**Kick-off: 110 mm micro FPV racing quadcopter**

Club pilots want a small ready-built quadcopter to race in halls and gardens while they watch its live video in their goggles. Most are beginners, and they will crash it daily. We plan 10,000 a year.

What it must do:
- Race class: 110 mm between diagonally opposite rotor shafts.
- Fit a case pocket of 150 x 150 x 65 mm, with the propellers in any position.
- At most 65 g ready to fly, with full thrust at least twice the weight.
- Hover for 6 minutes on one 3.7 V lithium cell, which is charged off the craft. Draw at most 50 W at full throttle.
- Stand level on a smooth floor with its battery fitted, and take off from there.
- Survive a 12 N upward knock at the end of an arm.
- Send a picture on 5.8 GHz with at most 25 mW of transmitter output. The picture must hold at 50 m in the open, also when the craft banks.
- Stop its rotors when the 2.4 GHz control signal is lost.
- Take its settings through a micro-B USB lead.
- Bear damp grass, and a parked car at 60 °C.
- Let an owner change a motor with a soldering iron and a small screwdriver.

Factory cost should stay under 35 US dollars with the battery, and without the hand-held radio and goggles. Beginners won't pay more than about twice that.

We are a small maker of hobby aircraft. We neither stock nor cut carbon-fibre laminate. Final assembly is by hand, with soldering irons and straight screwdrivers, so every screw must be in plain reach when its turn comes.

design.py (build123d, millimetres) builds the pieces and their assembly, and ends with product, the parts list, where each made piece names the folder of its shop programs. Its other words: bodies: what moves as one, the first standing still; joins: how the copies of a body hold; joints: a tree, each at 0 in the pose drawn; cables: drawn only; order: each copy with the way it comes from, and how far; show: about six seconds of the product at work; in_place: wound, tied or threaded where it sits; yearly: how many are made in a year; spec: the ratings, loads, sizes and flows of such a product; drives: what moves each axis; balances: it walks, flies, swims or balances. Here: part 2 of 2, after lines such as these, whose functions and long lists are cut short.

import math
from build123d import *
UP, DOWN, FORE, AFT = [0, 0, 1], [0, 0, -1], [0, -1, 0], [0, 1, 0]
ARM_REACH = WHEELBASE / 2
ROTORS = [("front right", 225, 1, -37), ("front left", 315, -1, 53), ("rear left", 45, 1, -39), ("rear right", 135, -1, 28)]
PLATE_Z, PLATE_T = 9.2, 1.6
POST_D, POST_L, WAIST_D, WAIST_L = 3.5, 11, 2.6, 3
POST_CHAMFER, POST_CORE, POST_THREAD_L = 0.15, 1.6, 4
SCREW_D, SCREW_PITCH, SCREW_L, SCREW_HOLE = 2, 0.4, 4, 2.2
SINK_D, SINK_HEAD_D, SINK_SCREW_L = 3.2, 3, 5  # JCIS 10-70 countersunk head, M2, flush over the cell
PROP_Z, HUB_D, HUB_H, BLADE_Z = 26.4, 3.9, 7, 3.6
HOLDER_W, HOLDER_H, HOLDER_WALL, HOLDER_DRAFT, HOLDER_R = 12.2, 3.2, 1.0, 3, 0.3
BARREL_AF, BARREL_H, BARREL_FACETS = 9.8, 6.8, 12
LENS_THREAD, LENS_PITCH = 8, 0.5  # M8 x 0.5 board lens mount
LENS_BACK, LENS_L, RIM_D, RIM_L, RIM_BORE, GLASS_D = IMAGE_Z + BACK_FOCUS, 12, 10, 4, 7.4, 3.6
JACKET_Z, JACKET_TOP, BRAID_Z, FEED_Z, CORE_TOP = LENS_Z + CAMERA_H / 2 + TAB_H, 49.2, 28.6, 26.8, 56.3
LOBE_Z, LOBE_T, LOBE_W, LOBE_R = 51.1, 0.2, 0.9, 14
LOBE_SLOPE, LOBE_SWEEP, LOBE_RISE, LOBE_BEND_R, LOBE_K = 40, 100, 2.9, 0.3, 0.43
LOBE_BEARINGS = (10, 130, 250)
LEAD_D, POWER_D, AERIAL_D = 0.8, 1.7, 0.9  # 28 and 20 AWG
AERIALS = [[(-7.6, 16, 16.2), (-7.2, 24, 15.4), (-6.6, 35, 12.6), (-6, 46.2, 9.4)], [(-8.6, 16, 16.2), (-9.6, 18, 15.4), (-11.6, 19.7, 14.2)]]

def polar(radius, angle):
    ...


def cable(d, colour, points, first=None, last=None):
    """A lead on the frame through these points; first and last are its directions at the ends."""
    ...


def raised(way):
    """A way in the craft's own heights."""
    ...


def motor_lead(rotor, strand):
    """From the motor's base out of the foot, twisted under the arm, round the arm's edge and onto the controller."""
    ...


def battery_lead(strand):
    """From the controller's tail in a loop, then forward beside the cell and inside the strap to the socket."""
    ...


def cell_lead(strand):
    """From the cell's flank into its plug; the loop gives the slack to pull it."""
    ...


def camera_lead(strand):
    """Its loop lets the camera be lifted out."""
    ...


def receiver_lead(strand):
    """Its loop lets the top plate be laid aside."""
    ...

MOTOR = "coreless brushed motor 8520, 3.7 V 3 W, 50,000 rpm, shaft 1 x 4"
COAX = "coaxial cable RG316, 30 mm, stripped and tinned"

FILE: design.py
LENS = "wide-angle board lens M8 x 0.5, 150 degrees"
RECEIVER = "2.4 GHz 8-channel receiver 3.3 V, serial output, in shrink sleeve"
FOUR = range(1, 5)
PROPELLERS = ["Black propeller CCW-1", "Black propeller CW-1", "Red propeller CCW-1", "Red propeller CW-1"]
LOBES = ["Antenna lobe-1", "Antenna lobe-2", "Antenna lobe-3"]
ROTOR_PARTS = ("Motor shaft", "Motor winding")
STATOR_PARTS = ("Motor can", "Motor magnet", "Motor brush cap")


def thread(male, d, pitch, z0, z1):
    return {"male": male, "d": d, "pitch": pitch, "from": [0, 0, z0], "to": [0, 0, z1]}


def copies(name, numbers):
    return [f"{name}-{k}" for k in numbers]


product = {
    "name": "Micro FPV racing quadcopter, 110 mm",
    "yearly": 10000,
    "pieces": {
        "X plate": {"folder": "x_plate", "material": "FR4", "finish": "#2c2a2c plastic"},
        "Top plate": {"folder": "top_plate", "material": "FR4", "finish": "#242426 plastic"},
        "Post": {"folder": "post", "material": "aluminium 6061-T6", "finish": "#c4161c anodised aluminium",
                 "threads": [thread(False, SCREW_D, SCREW_PITCH, 0, POST_THREAD_L), thread(False, SCREW_D, SCREW_PITCH, POST_L, POST_L - POST_THREAD_L)]},
        "Top screw": {"bought": "pan head screw JIS B 1111 M2x4, cross recess, with locking patch", "material": "steel", "finish": "blackened steel",
                      "threads": [thread(True, SCREW_D, SCREW_PITCH, 0, -SCREW_L)]},
        "Bottom screw": {"bought": "countersunk screw JCIS 10-70 M2x5, cross recess, with locking patch", "material": "steel", "finish": "blackened steel",
                         "threads": [thread(True, SCREW_D, SCREW_PITCH, (SCREW_D - SINK_D) / 2, -SINK_SCREW_L)]},
        "Grommet": {"folder": "grommet", "material": "rubber NBR", "finish": "black rubber"},
        "Foot": {"folder": "foot", "material": "rubber NBR", "finish": "black rubber"},
        "Motor can": {"bought": MOTOR, "material": "steel", "finish": "nickel", "grams": 1.6},
        "Motor magnet": {"bought": MOTOR, "material": "neodymium", "finish": "steel", "grams": 2.2},
        "Motor bush": {"bought": MOTOR, "material": "sintered bronze", "finish": "bronze", "grams": 0.02},
        "Motor brush cap": {"bought": MOTOR, "material": "PA6", "finish": "black plastic", "grams": 0.16},
        "Motor shaft": {"bought": MOTOR, "material": "steel", "finish": "steel", "grams": 0.22},
        "Motor winding": {"bought": MOTOR, "material": "copper", "finish": "copper", "grams": 0.68},
        # Nylon bears the strain of the press fit
        "Black propeller CCW": {"folder": "propeller_ccw", "material": "PA6", "finish": "#303134 plastic"},
        "Black propeller CW": {"folder": "propeller_cw", "material": "PA6", "finish": "#303134 plastic"},
        "Red propeller CCW": {"folder": "propeller_ccw", "material": "PA6", "finish": "#fb3f28 plastic"},
        "Red propeller CW": {"folder": "propeller_cw", "material": "PA6", "finish": "#fb3f28 plastic"},
        "Foam pad": {"folder": "foam_pad", "material": "foam", "finish": "black foam"},
        "Flight controller": {"folder": "flight_controller", "material": "FR4", "finish": "#143c78 plastic"},
        "Camera board": {"folder": "camera_board", "material": "FR4", "finish": "black plastic"},
        "Transmitter board": {"folder": "transmitter_board", "material": "FR4", "finish": "black plastic"},
        "Eyelet": {"bought": "circuit board eyelet 2.3 x 1, flange 4", "material": "brass", "finish": "brass"},
        "Pin header": {"bought": "stacking pin header 1 x 3, 1.27 pitch", "material": "brass", "finish": "black plastic", "grams": 0.04},
        "Board spacer": {"bought": "surface-mount spacer 2 x 2.5, tinned brass", "material": "brass", "finish": "tin"},
        "Lens holder": {"folder": "lens_holder", "material": "ABS", "finish": "black plastic", "threads": [thread(False, LENS_THREAD, LENS_PITCH, HOLDER_H - HOLDER_WALL, BARREL_H)]},
        "Holder screw": {"bought": "TAPPING 1x3"},
        "Lens": {"bought": LENS, "material": "PC", "finish": "black plastic", "grams": 0.9, "threads": [thread(True, LENS_THREAD, LENS_PITCH, 0, LENS_L - RIM_L)]},
        "Lens glass": {"bought": LENS, "material": "glass", "finish": "#1c1420 glass", "grams": 0.03},
        "Coax jacket": {"bought": COAX, "material": "FEP", "finish": "#d09a80 plastic", "grams": 0.07},
        "Coax braid": {"bought": COAX, "material": "copper", "finish": "tin", "grams": 0.25},
        "Coax dielectric": {"bought": COAX, "material": "PTFE", "finish": "white plastic", "grams": 0.09},
        "Coax core": {"bought": COAX, "material": "copper", "finish": "tin", "grams": 0.05},
        "Antenna lobe": {"folder": "antenna_lobe", "material": "brass C260", "finish": "copper"},
        "Solder bead": {"bought": "solder Sn99Cu1", "material": "tin", "finish": "tin"},
        "Solder mound": {"bought": "solder Sn99Cu1, on a land", "material": "tin", "finish": "#48484a tin"},
        "Receiver": {"bought": RECEIVER, "material": "FR4", "finish": "black plastic", "grams": 1.1},
        "Receiver sleeve": {"bought": RECEIVER, "material": "polyolefin", "finish": "#3a3a38 plastic", "grams": 0.1},
        "Cell pad": {"folder": "cell_pad", "material": "rubber", "finish": "black rubber"},
        "Cell": {"bought": "lithium polymer flight cell 403450, 3.7 V 500 mAh 30C: 15 A, 30 A in bursts, in black shrink wrap", "material": "aluminium", "finish": "black plastic", "grams": 14},
        "Cell guard": {"folder": "cell_guard", "material": "FR4", "finish": "#242426 plastic"},
        "Guard pad": {"folder": "guard_pad", "material": "foam", "finish": "black foam"},
        "Strap": {"bought": "back-to-back hook-and-loop tape 10 x 1, 100 long", "material": "fabric", "finish": "black fabric", "grams": 0.35},
        "Battery socket": {"bought": "BT3.0 socket, keyed, 15 A, 30 A in bursts", "material": "PA6", "finish": "white plastic", "grams": 0.4},
        "Cell plug": {"bought": "BT3.0 plug, keyed, 15 A, 30 A in bursts", "material": "PA6", "finish": "black plastic", "grams": 0.45},
    },
    "bodies": {"frame": ["X plate-1"], **{f"{r[0]} rotor": [*[f"{part}-{k}" for part in ROTOR_PARTS], PROPELLERS[k - 1]] for k, r in zip(FOUR, ROTORS)}},
    "joints": [{"name": r[0], "type": "hinge", "on": "frame", "moves": f"{r[0]} rotor", "at": [*polar(ARM_REACH, r[1]), PROP_Z], "axis": UP} for r in ROTORS],
    # 0.64 mN m an ampere, and the idle speed. Under its propeller each turns about 30,000 rpm at 2.7 A and lifts 35 g.
    # The rated torque is that of full throttle, 5.3 W at the shaft, which is above the seller's nominal 3 W; a hover takes 1.5 W
    "drives": [{"joint": r[0], "by": [f"Motor can-{k}", f"Motor shaft-{k}"], "rated": 0.0017, "peak": 0.005, "speed": 300000, "brake": False} for k, r in zip(FOUR, ROTORS)],
    "balances": True,
    "joins": [
        *[[f"Motor can-{k}", f"Grommet-{k}", "press"] for k in FOUR],
        *[[f"Foot-{k}", f"Motor can-{k}", "press"] for k in FOUR],
        *[[PROPELLERS[k - 1], f"Motor shaft-{k}", "press"] for k in FOUR],
        *[[f"Foam pad-{k}", other, "glue"] for k in (1, 2) for other in ("X plate-1", "Flight controller-1")],
        *[["Foam pad-3", other, "glue"] for other in ("Top plate-1", "Receiver sleeve-1")],
        *[[f"Eyelet-{k}", "Transmitter board-1", "solder"] for k in (1, 2)],
        *[[f"Pin header-{k}", board, "solder"] for k in (1, 2) for board in ("Camera board-1", "Transmitter board-1")],
        *[[f"Board spacer-{k}", "Transmitter board-1", "solder"] for k in (1, 2)],
        ["Solder mound-1", "Transmitter board-1", "solder"],
        *[[conductor, other, "solder"] for conductor in ("Coax braid-1", "Coax core-1") for other in ("Transmitter board-1", *LOBES)],
        ["Solder bead-1", "Coax core-1", "solder"],
        ["Transmitter board-1", "X plate-1", "glue"],  # a dab of hot-melt at the tongue stands it upright for the top plate and stops it buzzing
        ["Lens glass-1", "Lens-1", "glue"],  # as sold
        ["Lens-1", "Lens holder-1", "glue"],  # a dab on the thread keeps the focus
        *[[f"Cell pad-{k}", "X plate-1", "glue"] for k in (1, 2)],
        ["Cell guard-1", "Strap-1", "glue"],  # it keeps the guard on the craft when the cell is changed
        *[[f"Guard pad-{k}", "Cell guard-1", "glue"] for k in (1, 2)],
        # The strap closes by hook and loop, and the plug holds by its sprung contacts and comes out by hand
        *[["Strap-1", other, "tie"] for other in ("X plate-1", "Cell-1")],
        ["Cell plug-1", "Battery socket-1", "press"],
    ],
    # Rails. Cell, 3.7 V, 15 A and 30 A in bursts: cell leads, BT3.0 pair (the same ratings), battery lead, controller J1. A hover takes 3.3 to 5.5 A, and full throttle 11.5 A, to which the controller holds a full cell.
    #   With all four rotors blocked, 55 milliohms in cell, leads and plug hold the current to 25 A.
    #   Each motor, 2.7 A, or 7.9 A stalled: plus from the cell's planes, minus through its MOSFET Q1 to Q4 (over 20 A), flyback diode D1 to D4, by its twisted pair at J2 to J5.
    # 5 V, 0.45 A, from the boost converter U3: camera lead from J6 to the transmitter, and on through the pin headers to the camera.
    # 3.3 V, 0.1 A, from the regulator U4: processor, gyro, and the receiver by its three-wire lead at J7, which also brings the pilot's commands.
    # Like all flight cells this one has no cut-out, which would drop the craft; the processor watches its voltage through R9 and R10. It is charged off the craft, and USB serves only for set-up; the TVS array U5 clamps its data lines at the socket J8.
    # There is no switch, brake or encoder: disarming or a lost signal turns the MOSFETs off, and the plug isolates the cell.
    "cables": [
        *[motor_lead(r, strand) for r in ROTORS for strand in (0, 1)],
        *[lead(strand) for lead in (battery_lead, cell_lead, camera_lead) for strand in (0, 1)],
        *[receiver_lead(strand) for strand in (0, 1, 2)],
        *[cable(AERIAL_D, "grey", raised(way)) for way in AERIALS],
    ],
    "order": [
        {"put": ["X plate-1"]},
        {"put": copies("Grommet", FOUR), "from": UP, "travel": 8},
        *[{"put": [*[f"{part}-{k}" for part in STATOR_PARTS + ROTOR_PARTS], *copies("Motor bush", (2 * k - 1, 2 * k))], "from": UP, "travel": 12} for k in FOUR],
        {"put": copies("Foot", FOUR), "from": DOWN, "travel": 5},
        {"put": copies("Foam pad", (1, 2)), "from": UP, "travel": 15},
        {"put": ["Flight controller-1"], "from": UP, "travel": 15},
        {"group": "camera", "steps": [
            {"put": ["Camera board-1"]},
            {"put": ["Lens holder-1"], "from": FORE, "travel": 8},
            {"put": copies("Holder screw", (1, 2)), "from": AFT, "travel": 6},
            {"put": ["Lens-1", "Lens glass-1"], "from": FORE, "travel": 8},
            {"put": copies("Pin header", (1, 2)), "from": AFT, "travel": 5},
            {"group": "transmitter", "steps": [
                {"put": ["Transmitter board-1"]},
                {"put": copies("Board spacer", (1, 2)), "from": FORE, "travel": 5}]},
            {"put": ["@transmitter"], "from": AFT, "travel": 5},
            {"put": copies("Eyelet", (1, 2)), "from": FORE, "travel": 5},
            {"put": ["Coax jacket-1", "Coax braid-1", "Coax dielectric-1", "Coax core-1"], "from": AFT, "travel": 5},
            *[{"put": [lobe], "path": [[0, 0, CORE_TOP - LOBE_Z - LOBE_RISE + 0.1 - k * LOBE_T], [*polar(5, bearing + 20), 0], [0, 0, 15]]} for k, (lobe, bearing) in enumerate(zip(LOBES, LOBE_BEARINGS))],
            {"put": ["Solder mound-1"], "from": FORE, "travel": 3},
            {"put": ["Solder bead-1"], "in_place": "poured"}]},
        {"put": ["@camera"], "from": UP, "travel": 20},
        # The antenna overhangs the two front screws, so the top plate takes its posts aside, and the frame is closed from below
        {"group": "top", "steps": [
            {"put": ["Top plate-1"]},
            {"put": copies("Post", FOUR), "from": DOWN, "travel": 10},
            {"put": copies("Top screw", FOUR), "from": UP, "travel": 8},
            {"put": ["Foam pad-3"], "from": DOWN, "travel": 5},
            {"put": ["Receiver-1", "Receiver sleeve-1"], "from": DOWN, "travel": 6}]},
        {"put": ["@top"], "path": [[0, 0, 2], [0, 1, 0], [0, 0, 3.6], [0, 40, 0]]},
        {"put": copies("Bottom screw", FOUR), "from": DOWN, "travel": 8},
        {"put": copies("Cell pad", (1, 2)), "from": DOWN, "travel": 8},
        {"put": PROPELLERS, "from": UP, "travel": 6},
        {"put": ["Battery socket-1"], "from": FORE, "travel": 12},
        {"put": ["Cell-1"], "from": DOWN, "travel": 10},
        {"put": ["Strap-1"], "in_place": "threaded"},
        {"group": "guard", "steps": [
            {"put": ["Cell guard-1"]},
            {"put": copies("Guard pad", (1, 2)), "from": UP, "travel": 5}]},
        {"put": ["@guard"], "from": DOWN, "travel": 10},
        {"put": ["Cell plug-1"], "from": [-1, 0, 0], "travel": 6},
    ],
    "show": [
        {"light": True, "seconds": 0.5},
        {"move": {r[0]: r[2] * 360 for r in ROTORS}, "seconds": 1},
        {"move": {r[0]: r[2] * 2520 for r in ROTORS}, "seconds": 2.5, "steady": True},
        {"move": {r[0]: r[2] * (4680 + 360 * r[2]) for r in ROTORS}, "seconds": 2, "steady": True},
    ],
    "spec": {"grams": 57, "volts": 3.7, "watts": 50, "run_hours": 0.1,
             "loads": [{"on": "X plate-1", "newtons": 12, "way": UP, "at": [*polar(ARM_REACH, ROTORS[0][1]), PLATE_Z]}]},  # a knock on an arm's end
}
